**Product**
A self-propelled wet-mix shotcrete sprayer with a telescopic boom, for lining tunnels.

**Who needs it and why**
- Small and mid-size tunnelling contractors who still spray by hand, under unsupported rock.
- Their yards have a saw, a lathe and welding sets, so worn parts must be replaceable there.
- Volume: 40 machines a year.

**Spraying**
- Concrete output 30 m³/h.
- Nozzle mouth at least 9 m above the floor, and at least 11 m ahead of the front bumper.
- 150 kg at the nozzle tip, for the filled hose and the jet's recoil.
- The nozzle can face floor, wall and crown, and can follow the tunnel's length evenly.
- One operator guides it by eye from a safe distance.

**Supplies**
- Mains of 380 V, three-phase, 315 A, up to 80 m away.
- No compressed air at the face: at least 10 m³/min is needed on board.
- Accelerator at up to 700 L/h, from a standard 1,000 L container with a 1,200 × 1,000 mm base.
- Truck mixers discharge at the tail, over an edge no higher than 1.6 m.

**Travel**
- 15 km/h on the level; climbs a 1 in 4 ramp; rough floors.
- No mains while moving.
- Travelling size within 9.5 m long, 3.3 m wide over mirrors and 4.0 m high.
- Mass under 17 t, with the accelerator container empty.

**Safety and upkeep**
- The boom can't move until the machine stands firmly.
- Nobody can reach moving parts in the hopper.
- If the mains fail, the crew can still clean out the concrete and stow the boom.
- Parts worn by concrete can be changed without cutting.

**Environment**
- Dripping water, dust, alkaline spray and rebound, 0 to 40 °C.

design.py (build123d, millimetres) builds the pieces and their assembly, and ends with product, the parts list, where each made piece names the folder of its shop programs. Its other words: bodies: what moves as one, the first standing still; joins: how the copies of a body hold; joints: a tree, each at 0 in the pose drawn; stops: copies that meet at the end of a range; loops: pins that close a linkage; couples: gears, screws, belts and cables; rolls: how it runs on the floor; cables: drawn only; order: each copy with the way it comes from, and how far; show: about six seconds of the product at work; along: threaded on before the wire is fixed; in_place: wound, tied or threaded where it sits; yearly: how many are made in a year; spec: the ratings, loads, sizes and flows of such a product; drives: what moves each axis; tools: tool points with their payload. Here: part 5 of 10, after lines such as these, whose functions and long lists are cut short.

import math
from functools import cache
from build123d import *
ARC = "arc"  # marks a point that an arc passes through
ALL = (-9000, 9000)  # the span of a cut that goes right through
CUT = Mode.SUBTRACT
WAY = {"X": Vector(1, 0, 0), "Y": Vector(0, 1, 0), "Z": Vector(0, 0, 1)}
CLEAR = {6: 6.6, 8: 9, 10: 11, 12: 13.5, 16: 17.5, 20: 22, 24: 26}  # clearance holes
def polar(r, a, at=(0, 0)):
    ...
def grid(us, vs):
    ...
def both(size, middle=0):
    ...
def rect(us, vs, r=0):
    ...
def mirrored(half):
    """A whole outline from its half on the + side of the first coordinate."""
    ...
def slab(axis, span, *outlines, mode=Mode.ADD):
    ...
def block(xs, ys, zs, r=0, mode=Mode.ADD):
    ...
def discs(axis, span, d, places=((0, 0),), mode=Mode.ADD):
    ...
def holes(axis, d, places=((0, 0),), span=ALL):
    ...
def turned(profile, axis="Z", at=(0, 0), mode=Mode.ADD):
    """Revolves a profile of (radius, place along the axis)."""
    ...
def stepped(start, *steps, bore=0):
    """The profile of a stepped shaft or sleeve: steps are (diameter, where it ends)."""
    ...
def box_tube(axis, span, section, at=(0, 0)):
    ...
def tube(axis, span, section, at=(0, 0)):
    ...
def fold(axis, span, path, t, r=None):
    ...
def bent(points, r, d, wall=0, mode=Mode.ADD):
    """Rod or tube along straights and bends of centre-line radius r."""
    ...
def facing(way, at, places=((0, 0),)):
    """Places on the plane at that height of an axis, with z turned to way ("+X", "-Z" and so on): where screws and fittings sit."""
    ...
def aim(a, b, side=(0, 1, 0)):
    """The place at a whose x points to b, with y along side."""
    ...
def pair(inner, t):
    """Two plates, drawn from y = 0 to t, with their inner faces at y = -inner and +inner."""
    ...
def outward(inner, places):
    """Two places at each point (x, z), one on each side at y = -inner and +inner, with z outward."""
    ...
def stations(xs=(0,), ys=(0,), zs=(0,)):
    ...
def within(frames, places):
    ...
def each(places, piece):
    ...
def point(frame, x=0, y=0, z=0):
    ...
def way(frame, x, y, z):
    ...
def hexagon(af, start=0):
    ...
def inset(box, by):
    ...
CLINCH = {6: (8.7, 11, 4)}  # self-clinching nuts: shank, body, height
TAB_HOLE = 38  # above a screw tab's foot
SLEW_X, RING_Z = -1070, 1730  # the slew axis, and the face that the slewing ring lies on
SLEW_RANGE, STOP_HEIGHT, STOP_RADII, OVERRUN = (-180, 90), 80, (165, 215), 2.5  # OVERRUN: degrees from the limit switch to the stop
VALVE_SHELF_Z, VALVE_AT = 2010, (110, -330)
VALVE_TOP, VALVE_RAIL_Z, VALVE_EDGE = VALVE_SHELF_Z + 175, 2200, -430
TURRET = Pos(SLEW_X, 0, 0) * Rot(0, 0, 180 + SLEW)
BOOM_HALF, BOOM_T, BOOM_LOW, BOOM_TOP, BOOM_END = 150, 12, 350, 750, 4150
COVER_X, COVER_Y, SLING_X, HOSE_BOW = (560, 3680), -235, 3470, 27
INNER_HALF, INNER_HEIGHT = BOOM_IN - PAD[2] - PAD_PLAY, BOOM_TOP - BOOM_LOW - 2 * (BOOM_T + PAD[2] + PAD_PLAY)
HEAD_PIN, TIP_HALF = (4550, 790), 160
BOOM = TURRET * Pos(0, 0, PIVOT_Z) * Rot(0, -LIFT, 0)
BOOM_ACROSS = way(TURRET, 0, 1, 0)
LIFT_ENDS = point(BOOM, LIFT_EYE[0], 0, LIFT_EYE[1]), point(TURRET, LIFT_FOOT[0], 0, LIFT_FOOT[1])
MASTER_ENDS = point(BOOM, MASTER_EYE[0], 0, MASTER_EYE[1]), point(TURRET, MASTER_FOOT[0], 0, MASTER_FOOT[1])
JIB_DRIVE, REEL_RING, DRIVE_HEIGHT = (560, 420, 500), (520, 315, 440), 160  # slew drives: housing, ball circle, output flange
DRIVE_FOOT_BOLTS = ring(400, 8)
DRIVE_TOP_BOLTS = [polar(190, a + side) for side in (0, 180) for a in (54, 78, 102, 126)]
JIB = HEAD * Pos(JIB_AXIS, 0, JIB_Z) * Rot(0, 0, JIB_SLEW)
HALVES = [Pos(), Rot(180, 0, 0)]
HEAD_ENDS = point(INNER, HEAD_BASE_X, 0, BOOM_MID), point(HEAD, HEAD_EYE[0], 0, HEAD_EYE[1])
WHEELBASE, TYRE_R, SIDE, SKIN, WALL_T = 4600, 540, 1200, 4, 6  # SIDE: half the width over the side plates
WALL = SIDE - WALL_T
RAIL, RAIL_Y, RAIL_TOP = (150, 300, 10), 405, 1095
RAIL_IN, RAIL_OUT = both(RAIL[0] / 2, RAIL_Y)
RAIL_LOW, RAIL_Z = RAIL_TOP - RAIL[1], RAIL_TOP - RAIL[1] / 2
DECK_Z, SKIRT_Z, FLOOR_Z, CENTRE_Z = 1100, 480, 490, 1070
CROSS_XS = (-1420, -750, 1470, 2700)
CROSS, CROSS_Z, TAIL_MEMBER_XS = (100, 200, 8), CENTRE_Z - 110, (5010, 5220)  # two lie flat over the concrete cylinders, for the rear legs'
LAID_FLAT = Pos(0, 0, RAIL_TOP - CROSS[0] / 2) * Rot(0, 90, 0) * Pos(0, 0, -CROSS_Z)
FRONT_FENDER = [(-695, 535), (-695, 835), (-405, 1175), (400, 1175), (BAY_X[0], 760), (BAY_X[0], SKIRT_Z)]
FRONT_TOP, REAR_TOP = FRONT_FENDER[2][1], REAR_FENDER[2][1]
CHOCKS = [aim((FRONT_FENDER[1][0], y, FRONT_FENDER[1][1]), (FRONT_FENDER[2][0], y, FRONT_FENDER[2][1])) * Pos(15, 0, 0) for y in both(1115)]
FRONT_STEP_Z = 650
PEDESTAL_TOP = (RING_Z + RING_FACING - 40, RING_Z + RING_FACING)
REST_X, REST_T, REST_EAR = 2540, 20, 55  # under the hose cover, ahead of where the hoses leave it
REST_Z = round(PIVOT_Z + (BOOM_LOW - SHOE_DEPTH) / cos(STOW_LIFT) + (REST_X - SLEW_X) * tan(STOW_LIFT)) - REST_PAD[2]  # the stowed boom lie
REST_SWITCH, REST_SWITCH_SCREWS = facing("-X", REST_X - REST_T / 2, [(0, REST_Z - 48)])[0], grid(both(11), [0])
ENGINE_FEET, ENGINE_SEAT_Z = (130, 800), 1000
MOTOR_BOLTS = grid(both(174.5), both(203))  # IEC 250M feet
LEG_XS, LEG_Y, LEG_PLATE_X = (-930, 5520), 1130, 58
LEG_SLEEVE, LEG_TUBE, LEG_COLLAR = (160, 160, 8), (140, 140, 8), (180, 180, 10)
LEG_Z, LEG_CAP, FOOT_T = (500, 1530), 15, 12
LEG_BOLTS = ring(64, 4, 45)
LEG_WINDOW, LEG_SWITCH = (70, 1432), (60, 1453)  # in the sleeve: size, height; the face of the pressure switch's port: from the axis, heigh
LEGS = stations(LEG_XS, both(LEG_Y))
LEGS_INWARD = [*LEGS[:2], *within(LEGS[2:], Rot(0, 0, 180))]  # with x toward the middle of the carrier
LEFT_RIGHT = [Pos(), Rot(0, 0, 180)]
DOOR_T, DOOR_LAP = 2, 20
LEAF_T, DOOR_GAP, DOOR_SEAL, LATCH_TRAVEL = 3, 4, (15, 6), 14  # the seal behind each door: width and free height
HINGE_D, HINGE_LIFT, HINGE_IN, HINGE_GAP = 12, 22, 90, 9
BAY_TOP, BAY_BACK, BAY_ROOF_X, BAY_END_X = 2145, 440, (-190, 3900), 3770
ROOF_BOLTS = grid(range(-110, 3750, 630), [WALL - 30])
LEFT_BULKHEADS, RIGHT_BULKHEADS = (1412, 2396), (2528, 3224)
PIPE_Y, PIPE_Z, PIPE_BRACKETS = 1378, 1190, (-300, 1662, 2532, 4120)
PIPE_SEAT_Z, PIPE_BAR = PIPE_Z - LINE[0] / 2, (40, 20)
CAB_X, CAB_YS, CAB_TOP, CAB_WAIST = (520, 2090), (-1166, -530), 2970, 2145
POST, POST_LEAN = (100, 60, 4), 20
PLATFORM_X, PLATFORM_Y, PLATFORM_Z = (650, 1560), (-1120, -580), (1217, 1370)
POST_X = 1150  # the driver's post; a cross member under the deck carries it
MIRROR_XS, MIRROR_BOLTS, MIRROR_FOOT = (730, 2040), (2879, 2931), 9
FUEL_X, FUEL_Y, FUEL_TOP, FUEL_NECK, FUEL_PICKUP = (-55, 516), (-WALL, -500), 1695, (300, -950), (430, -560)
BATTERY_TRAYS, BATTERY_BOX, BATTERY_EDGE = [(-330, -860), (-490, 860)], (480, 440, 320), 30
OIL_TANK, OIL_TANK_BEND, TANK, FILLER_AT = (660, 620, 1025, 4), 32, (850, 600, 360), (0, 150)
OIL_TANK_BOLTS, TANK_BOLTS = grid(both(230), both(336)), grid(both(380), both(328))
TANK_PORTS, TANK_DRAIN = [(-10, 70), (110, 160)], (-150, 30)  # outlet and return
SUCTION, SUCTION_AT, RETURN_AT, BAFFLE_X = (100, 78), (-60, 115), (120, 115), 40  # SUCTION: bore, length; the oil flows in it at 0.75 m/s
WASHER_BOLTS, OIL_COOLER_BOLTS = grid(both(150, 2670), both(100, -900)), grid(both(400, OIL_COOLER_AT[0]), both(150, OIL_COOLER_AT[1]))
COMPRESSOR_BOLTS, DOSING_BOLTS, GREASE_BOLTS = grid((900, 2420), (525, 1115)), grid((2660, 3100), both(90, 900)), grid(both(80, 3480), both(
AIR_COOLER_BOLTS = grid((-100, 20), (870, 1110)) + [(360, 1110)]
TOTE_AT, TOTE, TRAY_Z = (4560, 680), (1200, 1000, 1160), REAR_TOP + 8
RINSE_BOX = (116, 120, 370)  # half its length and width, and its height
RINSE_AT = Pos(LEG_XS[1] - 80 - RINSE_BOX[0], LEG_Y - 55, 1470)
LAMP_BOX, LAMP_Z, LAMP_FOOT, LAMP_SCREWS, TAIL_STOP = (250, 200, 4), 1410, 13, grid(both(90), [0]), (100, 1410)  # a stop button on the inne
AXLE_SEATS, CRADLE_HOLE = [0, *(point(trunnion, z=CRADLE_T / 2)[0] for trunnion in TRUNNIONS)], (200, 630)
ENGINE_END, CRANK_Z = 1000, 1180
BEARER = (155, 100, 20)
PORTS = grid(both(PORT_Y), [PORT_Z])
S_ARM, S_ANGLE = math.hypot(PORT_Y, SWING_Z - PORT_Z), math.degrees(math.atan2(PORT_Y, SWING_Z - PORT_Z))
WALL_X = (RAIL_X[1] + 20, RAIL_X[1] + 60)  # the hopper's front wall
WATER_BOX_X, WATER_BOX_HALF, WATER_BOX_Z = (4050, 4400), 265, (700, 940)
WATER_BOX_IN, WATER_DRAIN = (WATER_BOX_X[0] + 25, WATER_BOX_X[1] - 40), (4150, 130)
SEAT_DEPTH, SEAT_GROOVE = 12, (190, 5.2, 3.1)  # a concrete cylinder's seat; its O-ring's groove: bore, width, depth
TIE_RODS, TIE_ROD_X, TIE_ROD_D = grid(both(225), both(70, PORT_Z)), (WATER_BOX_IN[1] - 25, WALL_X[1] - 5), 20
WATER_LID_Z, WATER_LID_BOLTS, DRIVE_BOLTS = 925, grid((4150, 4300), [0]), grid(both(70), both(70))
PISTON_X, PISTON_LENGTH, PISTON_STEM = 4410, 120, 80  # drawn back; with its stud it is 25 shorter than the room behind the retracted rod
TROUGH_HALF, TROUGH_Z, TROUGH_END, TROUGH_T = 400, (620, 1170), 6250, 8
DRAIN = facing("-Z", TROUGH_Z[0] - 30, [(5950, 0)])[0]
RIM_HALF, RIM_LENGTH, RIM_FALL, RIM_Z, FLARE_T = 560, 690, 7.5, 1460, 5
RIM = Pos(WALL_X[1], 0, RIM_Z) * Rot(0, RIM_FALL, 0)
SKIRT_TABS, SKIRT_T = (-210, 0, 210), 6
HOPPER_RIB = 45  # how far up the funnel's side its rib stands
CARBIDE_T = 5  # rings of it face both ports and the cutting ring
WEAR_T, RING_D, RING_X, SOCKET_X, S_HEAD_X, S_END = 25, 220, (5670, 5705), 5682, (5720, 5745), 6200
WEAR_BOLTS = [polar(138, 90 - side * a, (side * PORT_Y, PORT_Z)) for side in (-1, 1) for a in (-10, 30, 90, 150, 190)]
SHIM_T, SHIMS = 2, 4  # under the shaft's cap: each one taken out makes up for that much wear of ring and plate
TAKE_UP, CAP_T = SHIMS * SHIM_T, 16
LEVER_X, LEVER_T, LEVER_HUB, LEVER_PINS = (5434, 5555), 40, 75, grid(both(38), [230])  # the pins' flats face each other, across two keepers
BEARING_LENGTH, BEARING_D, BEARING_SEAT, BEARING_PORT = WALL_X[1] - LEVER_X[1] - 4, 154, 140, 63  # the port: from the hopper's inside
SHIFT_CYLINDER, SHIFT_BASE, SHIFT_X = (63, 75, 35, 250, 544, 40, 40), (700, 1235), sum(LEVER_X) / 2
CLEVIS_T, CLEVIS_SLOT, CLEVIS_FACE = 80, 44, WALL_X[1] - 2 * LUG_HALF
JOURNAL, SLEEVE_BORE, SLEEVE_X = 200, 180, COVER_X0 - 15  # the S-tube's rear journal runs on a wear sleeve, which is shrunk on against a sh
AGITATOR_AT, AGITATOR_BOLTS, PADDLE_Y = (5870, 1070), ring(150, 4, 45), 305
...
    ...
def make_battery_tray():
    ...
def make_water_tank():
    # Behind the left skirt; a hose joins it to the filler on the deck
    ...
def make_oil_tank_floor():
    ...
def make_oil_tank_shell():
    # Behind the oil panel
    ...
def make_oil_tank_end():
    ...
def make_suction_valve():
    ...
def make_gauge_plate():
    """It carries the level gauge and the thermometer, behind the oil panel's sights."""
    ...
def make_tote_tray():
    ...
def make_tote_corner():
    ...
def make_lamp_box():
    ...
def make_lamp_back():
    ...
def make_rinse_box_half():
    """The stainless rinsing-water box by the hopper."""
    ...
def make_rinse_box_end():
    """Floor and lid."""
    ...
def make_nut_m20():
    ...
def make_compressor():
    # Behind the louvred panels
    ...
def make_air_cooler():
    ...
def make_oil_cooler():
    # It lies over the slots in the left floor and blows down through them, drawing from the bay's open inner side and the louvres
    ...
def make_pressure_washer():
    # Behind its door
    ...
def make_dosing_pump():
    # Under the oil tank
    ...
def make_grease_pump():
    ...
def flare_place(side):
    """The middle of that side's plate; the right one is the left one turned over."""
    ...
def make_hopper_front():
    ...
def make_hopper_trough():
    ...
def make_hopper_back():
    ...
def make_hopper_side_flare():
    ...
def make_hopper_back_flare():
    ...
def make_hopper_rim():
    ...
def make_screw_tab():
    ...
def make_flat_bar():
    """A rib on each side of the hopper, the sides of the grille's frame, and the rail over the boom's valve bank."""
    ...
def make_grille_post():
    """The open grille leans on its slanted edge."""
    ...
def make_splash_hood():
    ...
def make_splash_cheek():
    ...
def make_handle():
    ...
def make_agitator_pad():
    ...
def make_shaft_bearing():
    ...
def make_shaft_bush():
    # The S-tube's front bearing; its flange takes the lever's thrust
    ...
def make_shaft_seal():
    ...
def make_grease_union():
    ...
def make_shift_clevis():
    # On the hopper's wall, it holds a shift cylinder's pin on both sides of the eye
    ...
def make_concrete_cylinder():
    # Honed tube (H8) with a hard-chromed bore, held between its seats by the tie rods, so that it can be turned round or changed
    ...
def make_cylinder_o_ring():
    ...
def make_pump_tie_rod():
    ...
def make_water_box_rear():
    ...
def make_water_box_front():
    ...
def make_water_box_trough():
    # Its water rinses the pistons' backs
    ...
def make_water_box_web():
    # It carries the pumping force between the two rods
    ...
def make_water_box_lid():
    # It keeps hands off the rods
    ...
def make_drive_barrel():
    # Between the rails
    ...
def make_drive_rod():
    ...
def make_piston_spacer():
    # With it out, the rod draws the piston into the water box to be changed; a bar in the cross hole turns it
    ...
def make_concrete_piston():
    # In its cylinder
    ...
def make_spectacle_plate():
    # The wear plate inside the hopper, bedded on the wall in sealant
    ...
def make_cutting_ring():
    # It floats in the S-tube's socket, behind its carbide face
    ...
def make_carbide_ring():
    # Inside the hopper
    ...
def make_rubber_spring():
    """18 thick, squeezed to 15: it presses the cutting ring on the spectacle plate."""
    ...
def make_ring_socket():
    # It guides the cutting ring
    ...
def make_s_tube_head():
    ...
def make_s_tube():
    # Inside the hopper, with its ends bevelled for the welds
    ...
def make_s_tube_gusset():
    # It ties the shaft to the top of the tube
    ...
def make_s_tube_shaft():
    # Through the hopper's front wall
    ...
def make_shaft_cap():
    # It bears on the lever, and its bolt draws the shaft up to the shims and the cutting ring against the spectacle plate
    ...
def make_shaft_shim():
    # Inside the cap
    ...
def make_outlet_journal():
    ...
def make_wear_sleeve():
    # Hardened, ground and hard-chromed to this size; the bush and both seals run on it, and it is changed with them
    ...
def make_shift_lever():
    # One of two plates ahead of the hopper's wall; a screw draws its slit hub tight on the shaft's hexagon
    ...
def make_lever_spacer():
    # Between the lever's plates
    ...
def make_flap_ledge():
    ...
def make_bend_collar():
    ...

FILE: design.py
# ---------------------------------------------------------------- steps, reel and cable guide
def make_step_arm():
    with BuildPart() as piece:
        bent(STEP_ARM, STEP_BEND, *STEP_TUBE)
    return piece.part


def make_left_step():
    with BuildPart() as piece:
        x0, x1 = LEFT_STEP[0]
        y0, y1 = LEFT_STEP[1]
        fold("X", (x0, x1), [(y1, STEP_Z - 45), (y1, STEP_Z), (y0, STEP_Z), (y0, STEP_Z - 45)], SKIN, SKIN)
        holes("Z", 22, grid(range(x0 + 50, x1, 70), range(y0 + 70, y1 - 30, 55)))
    return piece.part


def make_step_beam():
    with BuildPart() as piece:
        box_tube("X", (TAIL_FACE, RIGHT_STEP[0] + 70), (100, 100, 5), (RIGHT_STEP[1], 770))
    return piece.part


def make_step_post():
    with BuildPart() as piece:
        slab("Y", (0, 8), [(RIGHT_STEP[0] + u, z) for u, z in mirrored([(25, STEP_Z), (25, STEP_Z + 50), (65, 720)])])
    return piece.part


def make_round_step():
    with BuildPart() as piece:
        discs("Z", (STEP_Z - 20, STEP_Z), 260, [RIGHT_STEP])
    return piece.part


def make_reel_stand():
    with BuildPart() as piece:
        slab("Y", (STAND_Y, STAND_Y + 20), [(STAND_X[0], RAIL_TOP), (STAND_X[1], RAIL_TOP), (STAND_X[1], 1750), polar(265, 8, REEL_AT), (*polar(265, 90, REEL_AT), ARC), polar(265, 172, REEL_AT), (STAND_X[0], 1750)])
        holes("Y", CLEAR[16], [(REEL_AT[0] + u, REEL_AT[1] + v) for u, v in DRIVE_FOOT_BOLTS])
        holes("Y", 12, [(REEL_AT[0] + u, REEL_AT[1] + v) for u, v in SLIP_RING_BOLTS])
        holes("Y", 120, [REEL_AT])
    return piece.part


def make_reel_brace():
    """It ties the stand to the right rail, and carries the container's tray."""
    with BuildPart() as piece:
        y = STAND_Y + 20
        slab("X", both(6), [(y, RAIL_TOP), (RAIL_OUT - 20, RAIL_TOP), (RAIL_OUT - 20, REAR_TOP), (100, REAR_TOP), (y + 40, 1700), (y, 1700)])
        holes("X", 230, [(-150, 1260)])
    return piece.part


def make_reel_drive_housing():
    # Its motor keeps the cable taut and gives way to a pull of 1.5 to 3 kN, so that the cable pays out as the carrier drives off
    with BuildPart() as piece:
        drive_housing(*REEL_RING)
        turned(stepped(-210, (90, -60), (110, 0), (190, 110)), "Z", REEL_MOTOR_AT)
    return piece.part


def make_reel_drive_ring():
    with BuildPart() as piece:
        drive_ring(*REEL_RING)
    return piece.part


def make_reel_inner_disc():
    with BuildPart() as piece:
        discs("Z", (0, REEL_PLATE), REEL_DISC)
        holes("Z", CLEAR[16], DRIVE_TOP_BOLTS)
        holes("Z", 60)
        holes("Z", CLEAR[10], ROTOR_BOLTS)
    return piece.part


def make_reel_drum():
    with BuildPart() as piece:
        tube("Z", (REEL_PLATE, REEL_PLATE + DRUM_LENGTH), (DRUM_D, DRUM_T))
        (start, end), width = DRUM_SLOT
        slab("Z", both(width / 2, RAMP_Z), [(0, 0), polar(DRUM_D, start), polar(DRUM_D, end)], mode=CUT)
        holes("Y", 6, [(0, COIL_SENSOR_Z)], (0, DRUM_D))
    return piece.part


def make_cable_ramp():
    # Inside the drum
    with BuildPart() as piece:
        t, width = RAMP_BAR
        at, start = (RAMP_CENTRE, 0), DRUM_SLOT[0][0]
        outer, inner = ([polar(r, start, at), (*polar(r, start + RAMP_ANGLE / 2, at), ARC), polar(r, start + RAMP_ANGLE, at), point(RAMP_END, r, RAMP_TAIL)[:2]] for r in (RAMP_R, RAMP_R - t))
        slab("Z", both(width / 2, RAMP_Z), outer + inner[::-1])
        add([CLEAT * Pos(u, v, -t) * Solid.make_cylinder(CLEAR[10] / 2, t) for u, v in CLEAT_BOLTS], mode=CUT)
    return piece.part


def make_cable_cleat():
    # It grips the cable's sheath, so that no pull reaches the slip ring's terminals
    with BuildPart() as piece:
        r, axis = CABLE_D / 2 + 6, CLEAT_BASE + CABLE_D / 2
        slab("Y", both(25), [(-r, 0), (r, 0), (r, axis), (0, axis + r, ARC), (-r, axis)])
        holes("Y", CABLE_D - 2, [(0, axis)])
        holes("Z", 10, CLEAT_BOLTS, (0, CLEAT_BASE))
    return piece.part


def make_coil_sensor():
    # Its tip lies under the middle of the first layer, where the coil is hottest
    with BuildPart() as piece:
        turned(stepped(0.3 - DRUM_T, (6, 0), (10, 30)))
    return piece.part


def make_reel_outer_disc():
    with BuildPart() as piece:
        discs("Z", (REEL_PLATE + DRUM_LENGTH, 2 * REEL_PLATE + DRUM_LENGTH), REEL_DISC)
        holes("Z", DRUM_D - 20)
        holes("Z", 8, HUB_SCREWS)
    return piece.part


def make_hub_cover():
    with BuildPart() as piece:
        discs("Z", (0, 2), REEL_DISC)
        holes("Z", CLEAR[8], HUB_SCREWS)
    return piece.part


def make_spoke():
    """Its outer end is notched for the rim."""
    with BuildPart() as piece:
        tube("X", (DRUM_D / 2, REEL_R - 11), SPOKE)
        holes("Y", REEL_TUBE[0] + 0.25, [(REEL_R, 0)])
    return piece.part


def make_reel_rim():
    with BuildPart() as piece:
        Torus(REEL_R, REEL_TUBE[0] / 2)
        Torus(REEL_R, REEL_TUBE[0] / 2 - REEL_TUBE[1], mode=CUT)
    return piece.part


def make_mains_cable():
    with BuildPart() as piece:
        low, high, inner, layers, turns = SPOKE_ZS[0] + SPOKE[0] / 2 + 22.1, SPOKE_ZS[1] - SPOKE[0] / 2 - 22.1, DRUM_D / 2, 5, 10
        dr, dz = CABLE_D, (high - low) / turns
        top = inner + layers * dr
        over = [(top + v, low + (k + u) * dz) for k in range(turns) for u, v in COIL_RIB]
        back = [(top - (k + u) * dr, high + v) for k in range(layers) for u, v in COIL_TURN]
        turned([(inner, low - 22), (top, low - 22), *over, *back, (inner, high)])
    return piece.part


def make_slip_ring_housing():
    # Behind the reel's stand
    with BuildPart() as piece:
        turned(stepped(0, (250, 16), (185, 260)))
        block(both(55), both(45), (260, 350), 8)  # the geared limit switch, which counts the reel's turns
        holes("Z", 80.2, span=(0, 230))
        holes("Z", CLEAR[12], [(-u, v) for u, v in SLIP_RING_BOLTS], (0, 16))
    return piece.part


def make_slip_ring_rotor():
    with BuildPart() as piece:
        face = -DRIVE_HEIGHT - 20
        turned(stepped(face, (116, face + 16), (80, 229.9), bore=60))
        holes("Z", 10, ROTOR_BOLTS, (face, face + 16))
    return piece.part


@cache
def make_guide_cheek():
    with BuildPart() as piece:
        slab("Y", (0, GUIDE_T), [(5450, 1300), (5595, 1300), (5595, 1620), (5490, 1730), (5490, 1860, 50), (5330, 2010, 50), (5255, 1960, 40), (5235, 1610, 40), (5380, 1610), (5450, 1480)])
        holes("Y", CLEAR[12], ROLLERS)
    return piece.part


def make_guide_tie():
    with BuildPart() as piece:
        box_tube("Y", (GUIDE_YS[0] + GUIDE_T, GUIDE_YS[1]), (80, 60, 4), GUIDE_TIE)
    return piece.part


def make_guide_axle():
    with BuildPart() as piece:
        discs("Z", (0, ROLLER_LENGTH), 25)
        holes("Z", 12, span=(0, 25))
        holes("Z", 12, span=(ROLLER_LENGTH - 25, ROLLER_LENGTH))
    return piece.part


def make_guide_roller():
    with BuildPart() as piece:
        tube("Z", (ROLLER_PLAY, ROLLER_LENGTH - ROLLER_PLAY), (80, 27.3))
    return piece.part


def make_camera_mast():
    with BuildPart() as piece:
        tube("Z", (1650, MAST[2]), (30, 2.5), MAST[:2])
    return piece.part


def make_camera():
    with BuildPart() as piece:
        turned(stepped(MAST[2] - 40, (42, MAST[2] + 30)), "Z", MAST[:2])
        slab("Y", both(32, MAST[1]), [(MAST[0] + u, MAST[2] + v, 8) for u, v in ((-20, 5), (120, -25), (130, 35), (-20, 60))])
        holes("Z", 30, [MAST[:2]], (0, MAST[2]))
    return piece.part


# ---------------------------------------------------------------- cabinets
def module(sizes, poles):
    """A unit on the mounting plate, with a lug above and below and two rows of terminals."""
    x, z, w, h, d = sizes
    slab("Y", (MOUNT_Y - 4, MOUNT_Y), rect(both(15, x), both(h / 2 + 24, z), 3))
    slab("Y", (MOUNT_Y - 0.7 * d, MOUNT_Y), rect(both(w / 2, x), both(h / 2, z), 3))
    slab("Y", (MOUNT_Y - d, MOUNT_Y), rect(both(w / 2, x), both(h / 4, z), 3))
    holes("Y", w / poles / 2, grid([x + w * (k + 0.5) / poles - w / 2 for k in range(poles)], both(3 * h / 8, z)), (MOUNT_Y - d, MOUNT_Y - 0.55 * d))
    holes("Y", CLEAR[6], grid([x], both(h / 2 + 12, z)))


def gland(d, bore):
    turned(stepped(-15, (d, 0), (d + 3, 40), (d - 8, 48)))
    slab("Z", (0.01, 12), hexagon(d + 7))
    holes("Z", bore)


def glands(size):
    return [(x, GLAND_Z) for d, x in GLANDS if d == size]


def gland_nut(d):
    slab("Z", (0, 9), hexagon(d + 12))
    holes("Z", d)


def screen_window(at):
    block(both(SCREEN[0] / 2 - 8, at[0]), both(SCREEN[1] / 2 - 8, at[1]), ALL, mode=CUT)
    holes("Z", CLINCH[6][0], [(at[0] + u, at[1] + v) for u, v in SCREEN_SCREWS])


def make_cabinet_back():
    """Back and floor in one."""
    with BuildPart() as piece:
        fold("X", CABINET_X, [(CABINET_Y[0] + CABINET_T, DECK_Z), (CABINET_Y[1], DECK_Z), (CABINET_Y[1], CABINET_TOP - CABINET_T)], CABINET_T)
        holes("Z", CLEAR[10], CABINET_BOLTS)
        for d, x in GLANDS:
            holes("Y", d + 0.4, [(x, GLAND_Z)])
        block(*GAUGE_SLOT, ALL, 15, CUT)
    return piece.part


def make_cabinet_front():
    """Front and roof in one."""
    with BuildPart() as piece:
        fold("X", CABINET_X, [(CABINET_Y[1], CABINET_TOP), (CABINET_Y[0], CABINET_TOP), (CABINET_Y[0], DECK_Z)], CABINET_T)
        slab("Y", ALL, *(inset(d, DOOR_LAP) for d in (SWITCH_DOOR, SCREEN_DOOR, DOSING_DOOR)), mode=CUT)
        holes("Y", 40, GAUGES)
    return piece.part


def cabinet_wall():
    (a, b), t = CABINET_Y, CABINET_T
    slab("X", both(t / 2), [(a + t, DECK_Z + t), (b - t, DECK_Z + t, 2 * t), (b - t, CABINET_TOP - t), (a + t, CABINET_TOP - t, 2 * t)])


@cache
def make_cabinet_wall():
    with BuildPart() as piece:
        cabinet_wall()
        holes("X", 22.5, [ISOLATOR_AT])
    return piece.part


def make_cabinet_partition():
    with BuildPart() as piece:
        cabinet_wall()
        block(ALL, (MOUNT_Y, CABINET_Y[1]), MOUNT_Z, mode=CUT)
        holes("X", 50, PARTITION_HOLES)
    return piece.part


def make_gauge_shroud():
    with BuildPart() as piece:
        fold("X", (PARTITION_X + CABINET_T / 2, CABINET_X[1] - CABINET_T), [(CABINET_Y[0] + CABINET_T, SHROUD_Z), (SHROUD_Y, SHROUD_Z), (SHROUD_Y, DECK_Z + CABINET_T)], CABINET_T)
    return piece.part


def make_isolator_handle():
    """Its shaft works the main breaker."""
    with BuildPart() as piece:
        turned(stepped(CABINET_X[0] + BREAKER[2] / 2 - BREAKER[0], (10, -14), (22, 0), (76, 14), (44, 24)))
        block(both(9), (-20, 62), (24, 44), 6)
    return piece.part


def make_cabinet_eave():
    with BuildPart() as piece:
        y = CABINET_Y[0] - 22
        fold("X", CABINET_X, [(CABINET_Y[0] + 60, CABINET_TOP + CABINET_T), (y, CABINET_TOP + CABINET_T), (y, CABINET_TOP - 35)], CABINET_T)
    return piece.part


def make_mounting_plate():
    with BuildPart() as piece:
        slab("Y", (MOUNT_Y, MOUNT_Y + 3), rect((CABINET_X[0] + CABINET_T, CABINET_X[1] - CABINET_T), MOUNT_Z))
        holes("Y", CLINCH[6][0], MODULE_SCREWS)
        holes("Y", 4.2, [(BOARD_AT[0] + u, BOARD_AT[1] + v) for u, v in BOARD_POSTS])
    return piece.part


def make_gauge_panel():
    with BuildPart() as piece:
        slab("Y", (CABINET_Y[0] - 2, CABINET_Y[0]), inset(GAUGE_PANEL, 0))
        holes("Y", 22.5, GAUGES)
    return piece.part


def make_switch_door():
    with BuildPart() as piece:
        door_leaf(SWITCH_DOOR, 1)
        holes("Z", 22.5, PANEL_LAMPS)
    return piece.part


def make_screen_door():
    with BuildPart() as piece:
        door_leaf(SCREEN_DOOR, 0)
        holes("Z", 22.5, [*METERS, STOP_BUTTON])
        screen_window(SCREENS_AT[0])
    return piece.part


def make_dosing_door():
    with BuildPart() as piece:
        door_leaf(DOSING_DOOR, 0)
        screen_window(SCREENS_AT[1])
        holes("Z", 22.5, DOSING_BUTTONS)
    return piece.part


def make_gland_m75():
    with BuildPart() as piece:
        gland(75, 51)
    return piece.part


def make_gland_nut_m75():
    with BuildPart() as piece:
        gland_nut(75)
    return piece.part


@cache
def make_earth_stud():
    with BuildPart() as piece:
        turned(stepped(0, (32, 3), (20, 8), (14, 17), (8, 22)))
    return piece.part


def make_panel_button():
    with BuildPart() as piece:
        turned(stepped(-40, (18, -14), (22, 0), (29, 6), (22.5, 11)))
    return piece.part


def make_panel_meter():
    with BuildPart() as piece:
        turned(stepped(-40, (18, -14), (22, 0)))
        block(both(40), both(36), (0, 14), 4)
    return piece.part


@cache
def make_stop_button():
    with BuildPart() as piece:
        turned(stepped(-45, (18, -14), (22, 0), (30, 12), (18, 24), (40, 39)))
    return piece.part


def make_pressure_gauge():
    with BuildPart() as piece:
        turned([(0, -30), (7, -30), (7, -14), (11, -14), (11, 0), (42, 0), (42, 24), (36, 24), (36, 20), (0, 20)])
    return piece.part


@cache
def make_panel_nut():
    with BuildPart() as piece:
        slab("Z", (0, 6), hexagon(27))
        holes("Z", 22)
    return piece.part


@cache
def make_touch_screen():
    with BuildPart() as piece:
        block(both(SCREEN[0] / 2 + 15), both(SCREEN[1] / 2), (0, 3), 6)
        block(both(SCREEN[0] / 2 - 9), both(SCREEN[1] / 2 - 9), (-35, 0))
        block(both(85), both(50), (2, 3), mode=CUT)
        holes("Z", CLEAR[6], SCREEN_SCREWS)
    return piece.part


def make_main_breaker():
    # Like the other modules behind the doors
    with BuildPart() as piece:
        module(BREAKER, 3)
    return piece.part


def make_motor_starter():
    with BuildPart() as piece:
        module(CONTACTOR, 3)
    return piece.part


def make_control_breaker():
    with BuildPart() as piece:
        module(CONTROL_BREAKER, 3)
    return piece.part


def make_fuse_box():
    with BuildPart() as piece:
        module(FUSE_BOX, 8)
    return piece.part


def make_power_supply():
    with BuildPart() as piece:
        module(SUPPLY, 6)
    return piece.part


def make_controller():
    with BuildPart() as piece:
        module(CONTROLLER, 12)
    return piece.part


def make_safety_relay():
    with BuildPart() as piece:
        module(SAFETY_RELAY, 4)
    return piece.part


def make_radio_receiver():
    with BuildPart() as piece:
        module(RECEIVER, 4)
    return piece.part


def make_board_standoff():
    with BuildPart() as piece:
        turned(stepped(0, (4.2, STANDOFF), bore=3))
    return piece.part


def make_relay_board():
    # On the mounting plate
    with BuildPart() as piece:
        block(both(BOARD[0] / 2), both(BOARD[1] / 2), (0, BOARD[2]))
        holes("Z", 3.2, BOARD_POSTS)
    return piece.part


# ---------------------------------------------------------------- words for the product's description
TEAL, DARK, BLACK, CREAM = "#1c97a6 paint", "#33363a paint", "black paint", "#c9c4a6 paint"
S355, S235, DC01, C45 = "structural steel S355", "mild steel S235", "steel DC01", "steel C45"
ALLOY, BRONZE, STAINLESS = "alloy steel 42CrMo4", "phosphor bronze", "stainless steel 304"
CONSOLE = ("steering column with orbital steering unit, wheel 360 mm, instruments, start key, direction lever, parking-brake switch and stop button, "
           "on a floor plate with two pedal valves (pressure-reducing, two circuits, sprung back, with a switch)")
WORLD = Pos()


def copies(text):
    """The names in a list such as "Pin-1..3, Cap-2"."""
    runs = [(piece, [int(k) for k in numbers.split("..")]) for piece, _, numbers in (item.rpartition("-") for item in text.split(", "))]
    return [f"{piece}-{k}" for piece, ends in runs for k in range(ends[0], ends[-1] + 1)]


def made(folder, material, finish=TEAL):
    return {"folder": folder, "material": material, "finish": finish}


def bought(name, finish, kg, **more):
    return {"bought": name, "finish": finish, "grams": round(1000 * kg), **more}


def joins(kind, partners):
    return [[copy, other, kind] for copy, others in partners.items() for other in copies(others)]


def unit(axis, frame=WORLD):
    """A frame's axis, such as "-Y", as a direction."""
    return way(frame, *(WAY[axis[1]] * int(axis[0] + "1")))


def step(axis, length, frame=WORLD):
    return [length * c for c in unit(axis, frame)]


def put(text, axis, travel, frame=WORLD):
    return {"put": [text] if text[0] == "@" else copies(text), "from": unit(axis, frame) if isinstance(axis, str) else axis, "travel": travel}

def group(name, *steps):
    return {"group": name, "steps": list(steps)}


def joint(name, kind, on, moves, frame, axis, *limits, **more):
    return {"name": name, "type": kind, "on": on, "moves": moves, "at": point(frame), "axis": unit(axis, frame), **({"range": list(limits)} if limits else {}), **more}


def loop(a, b, frame, axis):
    return {"between": [a, b], "at": point(frame), "axis": unit(axis, frame)}


def ram(name, on, ends, side, sizes, number=""):
    """The two joints of a cylinder whose barrel is pinned to the body on."""
    frame, out = aim(*ends, side), math.dist(*ends) - sizes[4]
    return [joint(f"{name} cylinder pivot{number}", "hinge", on, f"{name} barrel{number}", frame, "+Y"),
            joint(f"{name} cylinder{number}", "slide", f"{name} barrel{number}", f"{name} rod{number}", frame, "+X", round(-out, 1), round(sizes[3] - out, 1))]


def door(name, bolt, wall):
    """A door on its two lift-off hinges, and the sprung bolt that keeps it shut."""
    _, _, edge, _, opens = DOORS[name]
    leaf, latch = f"{name} door", f"{name} latch"
    return [joint(leaf, "hinge", "frame", leaf, hinge_places(name)[0], "-Y" if edge else "+Y", 0, opens, after={latch: LATCH_TRAVEL}, lifts_off=True, holds_by=[bolt, wall]),
            joint(latch, "slide", leaf, latch, latch_place(name) * Pos(48, 0, -20), "+X", 0, LATCH_TRAVEL, holds_by="hand")]


def hang_open(name):
    """A flush door is dropped on its pins while it stands open, and then shut."""
    turn = {"at": point(hinge_places(name)[0]), "axis": unit("-Y" if DOORS[name][2] else "+Y", hinge_places(name)[0]), "angle": 90}
    return {"put": [f"@{name} door"], "turn": turn, "path": [[0, 0, HINGE_LIFT + 1], [0, -400, 0]]}


def geared(follows, driver, ratio, *between):
    """A stage inside a bought gearbox."""
    return {"follows": follows, "drive": driver, "ratio": ratio, "between": list(between), "unit": True}


def drive(name, fixed, moving, rated, peak, speed, **more):
    return {"joint": name, "by": [fixed, moving], "rated": rated, "peak": peak, "speed": speed, **more}


def cable(d, finish, *runs):
    """A line through runs of (body, frame, points in that frame); a point that names no heading, such as "+X", takes it from its neighbours."""
    spots = [(body, Vector(point(frame, *p[:3])), p[3:] and unit(p[3], frame)) for body, frame, *points in runs for p in points]
    legs = [(b[1] - a[1]).normalized() for a, b in zip(spots, spots[1:])]
    ways = [Vector(s[2] or u + v).normalized() for s, u, v in zip(spots, legs[:1] + legs, legs + legs[-1:])]
    for end, inner in ((0, 1), (-1, -2)):
        if not spots[end][2]:
            ways[end] = legs[end] * 2 * legs[end].dot(ways[inner]) - ways[inner]
    return {"d": d, "finish": finish, "through": [[s[0], point(Pos(s[1])), way(WORLD, *w)] for s, w in zip(spots, ways)]}


def twin(d, *runs, apart=0):
    """The two hoses of one function, side by side."""
    gap = (apart or d + 2) / 2
    return [cable(d, RUBBER, *((body, frame * Pos(0, y, 0), *points) for body, frame, *points in runs)) for y in (-gap, gap)]


def fixed(d, finish, *points):
    return cable(d, finish, ("frame", WORLD, *points))


def behind_the_cover(k, bow=0):
    """Pair k along the boom, and into the loop that feeds the telescope."""
    z = BOOM_TOP - 50 - 52 * k
    return [("boom", BOOM, (260 + 20 * k - 2 * bow, -215 - bow, z - 50 + bow / 3), (COVER_X[0], -192, z, "+X"), (COVER_X[1], -192, z, "+X"), (3900 - 25 * k, -205, z - 130 + 8 * k)), ("boom", TURRET, (3210 - 18 * k, -215, 4150))]


def along_the_boom(k):
    """Pair k from its section of the valve bank; the inner pairs bow outward, for the length that the raised boom takes up."""
    bow = HOSE_BOW * k
    return [("turret", TURRET, (VALVE_AT[0] + 52 * (k - 4), VALVE_AT[1], VALVE_TOP, "+Z")), ("boom", BOOM, (40 + 14 * k, -270 - bow, 300 - 26 * k)), *behind_the_cover(k, bow / 3)]


def along_the_jib(k):
    """On through the telescope's loop, past the head and up to the jib."""
    n = 22 * (k - 3.5)
    return [*along_the_boom(k), ("inner boom", TURRET, (3420, -215, 3820 + n), (3730 - n, -215, 4080), (4020, -215, 4700 + n)), ("head", TURRET, (4560, -130, 4820 + n)), ("jib", TURRET, (4980 + n, 20, 5350))]


def to_the_spray_head(k, *runs):
    y = 48 * (k - 4)
    return twin(16, *along_the_jib(k), ("jib", JIB, (640, y, -480), (610, y, -230), (700, y, -158, "+X"), (2170, y, -158, "+X"), (2300, y, -230), (2340, y, -480)),
                ("jib", TURRET, (6560 + 20 * k, 520, 5450)), ("jib slide", TURRET, (7010, 620, 5060 + 20 * k), (7580, 720, 5450 + 25 * k)), *runs)


def under_the_deck(y, z):
    """From the valve block down through the deck, and forward under the cross members."""
    return [(3395, y / 3, z + 480, "-X"), (3250, y * 0.85, z + 400), (3170, y, z + 220), (2950, y, z, "-X"), (-500, y, z, "-X")]


def to_the_tail(y, z):
    """From the valve block back through both braces of the reel."""
    return [(3605, y + 130, z - 70, "+X"), (STAND_X[0], y, z, "+X"), (STAND_X[1], y, z, "+X")]


def terminal(sizes, up, along=0):
    """Where a wire comes up to the lower (-1) or down to the upper (1) row of a module's terminals."""
    x, z, w, h, d = sizes
    return x + along * w / 2, MOUNT_Y - d / 2, z + up * h / 2


def jumper(d, a, b, up):
    """From a terminal to one in the same row of another module."""
    z = up * (max(up * a[2], up * b[2]) + 7 * d)
    return fixed(d, GREY, (*a, "-+"[up > 0] + "Z"), (a[0] + 7 * d, a[1] - d, z, "+X"), (b[0] - 7 * d, b[1] - d, z, "+X"), (*b, "+-"[up > 0] + "Z"))


def out_of_the_gland(k, u=0, v=0):
    return [(GLANDS[k][1] + u, CABINET_Y[1] + y, GLAND_Z + v, "+Y") for y in (-20, 50)]


def through_the_partition(k, heading, u=0, v=0):
    return PARTITION_X, PARTITION_HOLES[k][0] + u, PARTITION_HOLES[k][1] + v, heading


def control_lead(d, seat, start, *runs, gland=3, before=()):
    """From a terminal down to its seat in the control gland's insert, and out to the machine."""
    u, v = polar(17, 45 * seat) if seat else (0, 0)
    x = GLANDS[gland][1] + u
    return cable(d, GREY, ("frame", WORLD, *before, (*start, "-Z"), ((start[0] + x) / 2, -880, min(start[2] - 130, 1560)), (x, -870, 1270 + v, "-Z"), *out_of_the_gland(gland, u, v)), *runs)


def sensor_lead(seat, *points, d=6):
    return control_lead(d, seat, terminal(CONTROLLER, -1, 0.2 * seat - 0.95), ("frame", WORLD, *points), gland=4)


def to_the_nose(k):
    """Lead k from the second control gland down through the deck, and forward under the cross members."""
    y = -275 + 7 * k
    return [(3400, -480 + 8 * k, 1140), (3285, y - 40, 1130), (3220, y, 1060), (3150, y, 900), (2950, y, 730, "-X"), (-400, y, 730, "-X")]


def off_the_door(d, finish, name, on_the_door, *inside):
    """From the back of a door, down beside the hinges where it twists as the door opens, and into the cabinet."""
    width, edge = size_of(DOORS[name][0])[0], DOORS[name][2]
    near, far = (u if edge else width - u for u in (32, 48))
    return cable(d, finish, (f"{name} door", leaf_place(name), *on_the_door, (near, 430, -16, "-Y")), ("frame", leaf_place(name), (far, 200 if name == "screen" else 70, -110, "-Z")), ("frame", WORLD, *inside))


def battery_lead(k, u, *inside):
    """From a terminal under cover k, out through its grommet, and down between the rails."""
    (x, y), side, end = BATTERY_TRAYS[k], 2 * k - 1, -BATTERY_BOX[0] / 2
    points = [*inside, (end + 15, 150 + u, 60, "-X"), (end - 15, 150 + u, 60, "-X")]
    over = [(x + end - 75, y + 230, FRONT_TOP + 50, "+Y")] if side < 0 else [(x + end - 75 - u, y + 80, FRONT_TOP + 50, "-Y"), (x + end - 30 - u, 570, FRONT_TOP + 20)]
    return [*((x + p[0], y + p[1], FRONT_TOP + p[2], *p[3:]) for p in points), *over, (-590 + u, side * 310, 1160), (-400, side * 230 + u, 1000)]


def backward(points):
    return [(*p[:3], *("+-"[h[0] == "+"] + h[1] for h in p[3:])) for p in points[::-1]]


RUBBER, RED, YELLOW, GREY, EARTH, WIRE = "black rubber", "#8c3b32 rubber", "#d8bf55 rubber", "#707070 plastic", "#7fae3a plastic", "steel"
OIL_PORTS = [point(TANK_PLACES[0], u, -OIL_TANK[1] / 2 - length, v) for (u, v), length in ((SUCTION_AT, SUCTION[1]), (RETURN_AT, TIP_HALF - INNER_HALF))]
WATER_PORTS = [point(TANK_PLACES[1], u, -TANK[1] / 2 - 45, v) for u, v in TANK_PORTS]
TRAVEL_PUMP_END = ENGINE_END + 320
SUCTION_TEE, COOLER_TEE = (OIL_PORTS[0][0], 275, 1258), (3500, -450, 600)
AXLE_BODIES = ("frame", "rear axle")
OFF_THE_POLE = (-140, 55, 240, "+Z"), (-100, 90, 298), (-30, 150, 230), (-50, 155, 110), (-140, 150, 60, "-X")
INTO_LAMP_BOX = (-30, 98, LAMP_Z + 55, "+X"), (30, 98, LAMP_Z + 55, "+X"), (TAIL_STOP[0], 90, LAMP_Z + 9)
PLATE_EARTH, CABINET_EARTH, FRAME_EARTH = (point(stud, z=12) for stud in EARTH_STUDS)
LIFT_BARREL, MASTER_BARREL, HEAD_BARREL = (aim(*ends, BOOM_ACROSS) for ends in (LIFT_ENDS, MASTER_ENDS, HEAD_ENDS))

if __name__ == "__main__":
    assembly = Compound(children=[
        *each(stations(ys=both(RAIL_Y), zs=[RAIL_Z]), make_main_rail()),  # Main rail
        *each(stations(CROSS_XS[2:]), make_cross_member()),  # Cross member
        *each(stations(CROSS_XS[:2]), make_cross_member()),  # Cross member
        *each(within(stations(TAIL_MEMBER_XS), LAID_FLAT), make_cross_member()),  # Cross member
        *each(stations(AXLE_SEATS, both(RAIL_Y)), make_axle_pad()),  # Axle pad
        *each(within(within(stations(ENGINE_FEET), LEFT_RIGHT), Pos(0, RAIL_IN - BEARER[1] / 2, ENGINE_SEAT_Z)), make_bearer_plate()),  # Bearer plate
        make_transfer_bearer(),  # Transfer bearer-1
        make_pump_saddle(),  # Pump saddle-1
        make_centre_deck(),  # Centre deck-1
        *each(stations(ys=both(MOTOR_BOLTS[1][1])), make_motor_bar()),  # Motor bar
        *each([Pos(), Pos(0, 0, 2 * RAIL_Z) * Rot(180, 0, 0)], make_tail_plate()),  # Tail plate
        *each(stations(both(LEG_PLATE_X, LEG_XS[0])), make_leg_beam()),  # Leg beam
        *each(within(stations(both(LEG_PLATE_X, LEG_XS[1])), LEFT_RIGHT), make_leg_gusset()),  # Leg gusset
        *each(LEGS_INWARD, make_leg_sleeve()),  # Leg sleeve
        *each(LEGS, make_leg_collar()),  # Leg collar
        *each(LEGS, make_leg_cap()),  # Leg cap
        make_nose_deck(),  # Nose deck-1
        make_bumper(),  # Bumper-1
        *each(within(Pos(SLEW_X, 0, 0), LEFT_RIGHT), make_pedestal_half()),  # Pedestal half
        Pos(SLEW_X, 0, 0) * make_pedestal_top(),  # Pedestal top-1
        Pos(SLEW_X, 0, PEDESTAL_TOP[1]) * Rot(0, 0, sum(SLEW_RANGE) / 2) * make_slew_stop(),  # Slew stop-1
        *each(stations(ys=(-RAIL_OUT - WALL, 0)), make_front_fender()),  # Front fender
        *each(CHOCKS, make_wheel_chock()),  # Wheel chock
        *each(stations([FRONT_FENDER[0][0] - BEARER[0] / 2], both(LEG_Y), [FRONT_STEP_Z]), make_bearer_plate()),  # Bearer plate
        *each(within(facing("-X", LEG_XS[0] - LEG_SLEEVE[0] / 2, grid(both(LEG_Y + 35), [940])), Rot(0, 0, 90)), make_handle()),  # Handle
        *each(stations(ys=(-RAIL_OUT - WALL, 0)), make_rear_fender()),  # Rear fender
        *each([*within(stations([x + 6 for x in LEFT_BULKHEADS]), Rot(0, 0, 180)), *stations(RIGHT_BULKHEADS)], make_bulkhead()),  # Bulkhead
        make_left_floor(),  # Left floor-1
        make_right_floor(),  # Right floor-1
        make_tank_shelf(),  # Tank shelf-1
        *each(pair(WALL, WALL_T), make_front_arch()),  # Front arch
        *each(pair(WALL, WALL_T), make_rear_arch()),  # Rear arch
        make_left_skirt(),  # Left skirt-1
        *each(DOOR_STOPS, make_door_stop()),  # Door stop
        make_right_wall(),  # Right wall-1
        make_bay_post(),  # Bay post-1
        TANK_PLACES[0] * make_oil_tank_floor(),  # Oil tank floor-1
        TANK_PLACES[0] * BAFFLE * make_bulkhead(),  # Bulkhead-5
        TANK_PLACES[0] * make_oil_tank_shell(),  # Oil tank shell-1
        *each(within(TANK_PLACES[0], stations(both(OIL_TANK[0] / 2 - 8))), make_oil_tank_end()),  # Oil tank end
        TANK_PLACES[0] * Pos(*FILLER_AT, OIL_TANK[2]) * make_filler(),  # Filler-1
        TANK_PLACES[0] * facing("-Y", -OIL_TANK[1] / 2, [SUCTION_AT])[0] * Rot(0, 0, 180) * make_suction_valve(),  # Suction valve-1
        TANK_PLACES[0] * facing("+Y", OIL_TANK[1] / 2, [TANK_DRAIN])[0] * make_drain_plug(),  # Drain plug-1
        TANK_PLACES[0] * make_gauge_plate(),  # Gauge plate-1
        *each(within(TANK_PLACES[0], facing("+Z", 6, OIL_TANK_BOLTS)), bolt(10, 25)),  # Bolt M10x25
        *each(within(TANK_PLACES[0], facing("-Z", RAIL_TOP - DECK_Z, OIL_TANK_BOLTS)), make_lock_nut_m10()),  # Lock nut M10
        make_roof_ledge(),  # Roof ledge-1
        TANK_PLACES[1] * make_water_tank(),  # Water tank-1
        *each(within(TANK_PLACES[1], facing("+Z", 6, TANK_BOLTS)), bolt(10, 20)),  # Bolt M10x20
        Pos(POST_X, -RAIL_OUT - RAIL_IN, 0) * LAID_FLAT * make_cross_member(),  # Cross member-7
        make_left_deck(),  # Left deck-1
        Pos(*WATER_FILLER, DECK_Z) * make_filler(),  # Filler-2
        *each(stations(PIPE_BRACKETS), make_pipe_bracket()),  # Pipe bracket
        Pos(PIPE_BRACKETS[-1] + BEARER[2] / 2, SIDE + BEARER[0] / 2, PIPE_SEAT_Z - PIPE_BAR[1] - BEARER[1] / 2) * Rot(0, 90, 0) * Rot(0, 0, 90) * make_bearer_plate(),  # Bearer plate-7
        LEG_ARM * make_pipe_bracket(),  # Pipe bracket-5
        LEG_BRACKET * make_pipe_bracket(),  # Pipe bracket-6
        make_boom_rest(),  # Boom rest-1
        REST_SWITCH * make_rest_switch(),  # Rest switch-1
        *each(within(REST_SWITCH, facing("+Z", 6, REST_SWITCH_SCREWS)), pan_screw(6, 12)),  # Pan screw M6x12
        *each(stations([REST_X], both(BOOM_HALF / 2), [REST_Z]), make_rest_pad()),  # Rest pad
        make_reel_stand(),  # Reel stand-1
        *each(stations((STAND_X[0] + 6, STAND_X[1] - 6)), make_reel_brace()),  # Reel brace
        make_tote_tray(),  # Tote tray-1
        *each([Pos(TOTE_AT[0] + u * TOTE[0] / 2, TOTE_AT[1] + v * TOTE[1] / 2, 0) * Rot(0, 0, a) for u, v, a in ((1, 1, 0), (-1, 1, 90), (-1, -1, 180), (1, -1, 270))], make_tote_corner()),  # Tote corner
        *each(BATTERY_PLACES, make_battery_tray()),  # Battery tray
        *each(stations(ys=CAB_YS), make_front_post()),  # Front post
        *each(stations(ys=CAB_YS), make_rear_post()),  # Rear post
        Pos(0, CAB_YS[0], 0) * make_cab_sill(),  # Cab sill-1
        make_dash_panel(),  # Dash panel-1
        make_platform_post(),  # Platform post-1
        make_platform_top(),  # Platform top-1
        *each(within(Pos(sum(PLATFORM_X) / 2, sum(PLATFORM_Y) / 2, 0), LEFT_RIGHT), make_platform_apron()),  # Platform apron
        make_seat_base(),  # Seat base-1
        *each(within(stations([CAB_X[0] + 50], CAB_YS, [CAB_WAIST]), Rot(0, POST_LEAN, 0)), make_screen_post()),  # Screen post
        make_canopy_roof(),  # Canopy roof-1
        *each(stations((1100, 1420, 1740)), make_canopy_rib()),  # Canopy rib
        *each(stations(ys=(-SIDE, CAB_YS[1] + 30)), make_canopy_side()),  # Canopy side
        *each([Pos(x, -SIDE - 8, z) * Rot(0, 90, 0) * Pos(0, 0, -TAB_HOLE) for x in MIRROR_XS for z in MIRROR_BOLTS], make_screw_tab()),  # Screw tab
        make_fuel_tank_floor(),  # Fuel tank floor-1
        make_fuel_tank_wrap(),  # Fuel tank wrap-1
        Pos(*FUEL_NECK, FUEL_TOP) * make_filler(),  # Filler-3
        Pos(*FUEL_PICKUP, FUEL_TOP) * make_fuel_pickup(),  # Fuel pickup-1
        Pos(0, GUIDE_YS[0], 0) * make_guide_cheek(),  # Guide cheek-1
        make_guide_tie(),  # Guide tie-1
        Pos(0, GUIDE_YS[1], 0) * make_guide_cheek(),  # Guide cheek-2
        make_camera_mast(),  # Camera mast-1
        *each(LAMP_PLACES, make_lamp_back()),  # Lamp back
        *each(LAMP_PLACES, make_lamp_box()),  # Lamp box
        *each(within(RINSE_AT, LEFT_RIGHT[::-1]), make_rinse_box_half()),  # Rinse box half
        RINSE_AT * make_rinse_box_end(),  # Rinse box end-1
        RINSE_AT * Pos(0, 0, RINSE_BOX[2] + 2) * make_rinse_box_end(),  # Rinse box end-2
        *each(stations(ys=(0, 240)), make_step_arm()),  # Step arm
        make_left_step(),  # Left step-1
        make_step_beam(),  # Step beam-1
        *each(within(Pos(0, RIGHT_STEP[1], 0), pair(20, 8)), make_step_post()),  # Step post
        make_round_step(),  # Round step-1
        *each([place for name in ("step", "washer", "tool", "grease") for place in hinge_places(name)], make_hinge_pin_half()),  # Hinge pin half
        EARTH_STUDS[2] * make_earth_stud(),  # Earth stud-1
        make_compressor(),  # Compressor-1
        *each(facing("+Z", FLOOR_Z + 20, COMPRESSOR_BOLTS), bolt(20, 60)),  # Bolt M20x60
        *each(facing("-Z", SKIRT_Z, COMPRESSOR_BOLTS), make_nut_m20()),  # Nut M20
        make_air_cooler(),  # Air cooler-1
        *each(facing("+Z", FRONT_TOP + 6, AIR_COOLER_BOLTS), bolt(10, 25)),  # Bolt M10x25
        *each(facing("-Z", FRONT_TOP - SKIN, AIR_COOLER_BOLTS), make_lock_nut_m10()),  # Lock nut M10
        make_bay_roof(),  # Bay roof-1
        make_bay_front(),  # Bay front-1
        make_bay_end(),  # Bay end-1
        *each(facing("+Z", BAY_TOP, ROOF_BOLTS), bolt(8, 16)),  # Bolt M8x16
        make_pressure_washer(),  # Pressure washer-1
        make_oil_cooler(),  # Oil cooler-1
        make_dosing_pump(),  # Dosing pump-1
        make_grease_pump(),  # Grease pump-1
        *each(facing("+Z", FLOOR_Z + 12, [*WASHER_BOLTS, *OIL_COOLER_BOLTS, *DOSING_BOLTS, *GREASE_BOLTS]), bolt(10, 25)),  # Bolt M10x25
        *each(LEGS, make_leg_foot()),  # Leg foot
        *each(LEGS, make_leg_tube()),  # Leg tube
        *each(LEGS_INWARD, make_leg_barrel()),  # Leg barrel
        *each(LEGS, make_leg_rod()),  # Leg rod
        *each(within(LEGS_INWARD, facing("+X", LEG_SWITCH[0], [(0, LEG_SWITCH[1])])), make_leg_pressure_switch()),  # Leg pressure switch
        *each(within(LEGS, Rot(180, 0, 0)), sunk_screw(12, 45)),  # Sunk screw M12x45
        *each(within(LEGS, facing("+Z", LEG_Z[1] + LEG_CAP, LEG_BOLTS)), cap_screw(12, 35)),  # Cap screw M12x35
        make_hopper_front(),  # Hopper front-1
        SHAFT_BEARING * make_shaft_bearing(),  # Shaft bearing-1
        *each(within(Pos(0, 0, SHIFT_BASE[1]), HALVES), make_shift_clevis()),  # Shift clevis
        *each([beside(head, SHIFT_CYLINDER[5]) for head in facing("+X", CLEVIS_FACE, SHIFT_BASES)], make_pin_keeper()),  # Pin keeper
        *each(facing("+X", 0, TIE_RODS), make_pump_tie_rod()),  # Pump tie rod
        *each(facing("+X", WALL_X[0] + SEAT_DEPTH + SEAT_GROOVE[2] / 2, PORTS) + facing("+X", WATER_BOX_X[1] - SEAT_DEPTH - SEAT_GROOVE[2] / 2, PORTS), make_cylinder_o_ring()),  # Cylinder O-ring
        *each([Pos(0, y, z) for y, z in PORTS], make_concrete_cylinder()),  # Concrete cylinder
        make_water_box_rear(),  # Water box rear-1
        make_water_box_trough(),  # Water box trough-1
        make_water_box_web(),  # Water box web-1
        make_water_box_front(),  # Water box front-1
        facing("-Z", WATER_BOX_Z[0], [WATER_DRAIN])[0] * make_drain_plug(),  # Drain plug-2
        *each(facing("-X", WATER_BOX_IN[1], TIE_RODS), make_nut_m20()),  # Nut M20
        make_hopper_trough(),  # Hopper trough-1
        make_hopper_back(),  # Hopper back-1
        DRAIN * make_bend_collar(),  # Bend collar-1
        *each(within(Pos(AGITATOR_AT[0], 0, AGITATOR_AT[1]), pair(TROUGH_HALF, 20)), make_agitator_pad()),  # Agitator pad
        *each([flare_place(side) for side in (-1, 1)], make_hopper_side_flare()),  # Hopper side flare
        *each([flare_place(side) * Pos(FLAT_BAR[0] / 2, HOPPER_RIB, -side * FLARE_T / 2) * Rot(90 + 90 * side, 0, 0) for side in (-1, 1)], make_flat_bar()),  # Flat bar
        make_hopper_back_flare(),  # Hopper back flare-1
        RIM * make_hopper_rim(),  # Hopper rim-1
        *each(within(SKIRT_LINES, stations(SKIRT_TABS, [SKIRT_T])), make_screw_tab()),  # Screw tab
        *each(within(RIM, pair(GRILLE_POST_Y[0], GRILLE_POST_Y[1] - GRILLE_POST_Y[0])), make_grille_post()),  # Grille post
        make_splash_hood(),  # Splash hood-1
        *each(pair(SPLASH_HALF, SKIN), make_splash_cheek()),  # Splash cheek
        *each(within(outward(SPLASH_HALF + SKIN, [(5640, 1780)]), Rot(0, 0, 90)), make_handle()),  # Handle
        FLAP * make_flap_ledge(),  # Flap ledge-1
        SHAFT_BEARING * Pos(0, 0, 16) * Rot(180, 0, 0) * make_shaft_seal(),  # Shaft seal-1

        SHAFT_BEARING * Pos(0, 0, BEARING_LENGTH) * Rot(180, 0, 0) * make_shaft_bush(),  # Shaft bush-1
        SHAFT_BEARING * facing("+X", BEARING_D / 2, [(0, BEARING_PORT)])[0] * make_grease_union(),  # Grease union-1
        *each([Pos(0, y, z) for y, z in PORTS], make_drive_barrel()),  # Drive barrel
        *each(PISTONS, make_drive_rod()),  # Drive rod
        *each(facing("-X", WATER_BOX_X[0] - 30, [(y + u, z + v) for y, z in PORTS for u, v in DRIVE_BOLTS]), bolt(20, 60)),  # Bolt M20x60
        make_water_box_lid(),  # Water box lid-1
        *each(facing("+Z", WATER_LID_Z + 3, WATER_LID_BOLTS), bolt(8, 16)),  # Bolt M8x16
        *each(within(PISTONS, facing("-X", PISTON_X - PISTON_STEM)), make_piston_spacer()),  # Piston spacer
        *each(PISTONS, make_concrete_piston()),  # Concrete piston
        make_spectacle_plate(),  # Spectacle plate-1
        *each([*facing("-X", RING_X[0], PORTS), S_TUBE * facing("+X", RING_X[0], [(0, -S_ARM)])[0]], make_carbide_ring()),  # Carbide ring
        *each(facing("+X", WALL_X[1] + WEAR_T - 1.5, WEAR_BOLTS), sunk_screw(12, 45)),  # Sunk screw M12x45
        S_TUBE * make_s_tube_head(),  # S-tube head-1
        S_TUBE * make_s_tube(),  # S-tube-1
        S_TUBE * facing("+X", SOCKET_X, [(0, -S_ARM)])[0] * make_ring_socket(),  # Ring socket-1
        S_TUBE * facing("-X", S_HEAD_X[1])[0] * make_s_tube_shaft(),  # S-tube shaft-1
        S_TUBE * make_s_tube_gusset(),  # S-tube gusset-1
        S_TUBE * facing("+X", S_END)[0] * make_outlet_journal(),  # Outlet journal-1
        S_TUBE * facing("+X", SLEEVE_X)[0] * make_wear_sleeve(),  # Wear sleeve-1
        S_TUBE * facing("-X", S_HEAD_X[0], [(0, -S_ARM)])[0] * make_rubber_spring(),  # Rubber spring-1
        S_TUBE * facing("+X", RING_X[0] + CARBIDE_T, [(0, -S_ARM)])[0] * make_cutting_ring(),  # Cutting ring-1
        *each(LEVERS, make_shift_lever()),  # Shift lever
        S_TUBE * facing("+X", LEVER_X[0] + LEVER_T)[0] * make_lever_spacer(),  # Lever spacer-1
        *each(within(SHAFT_END, stations(zs=range(0, TAKE_UP, SHIM_T))), make_shaft_shim()),  # Shaft shim
        SHAFT_END * make_shaft_cap(),  # Shaft cap-1
        SHAFT_END * Pos(0, 0, TAKE_UP + CAP_T) * bolt(20, 60),  # Bolt M20x60-13
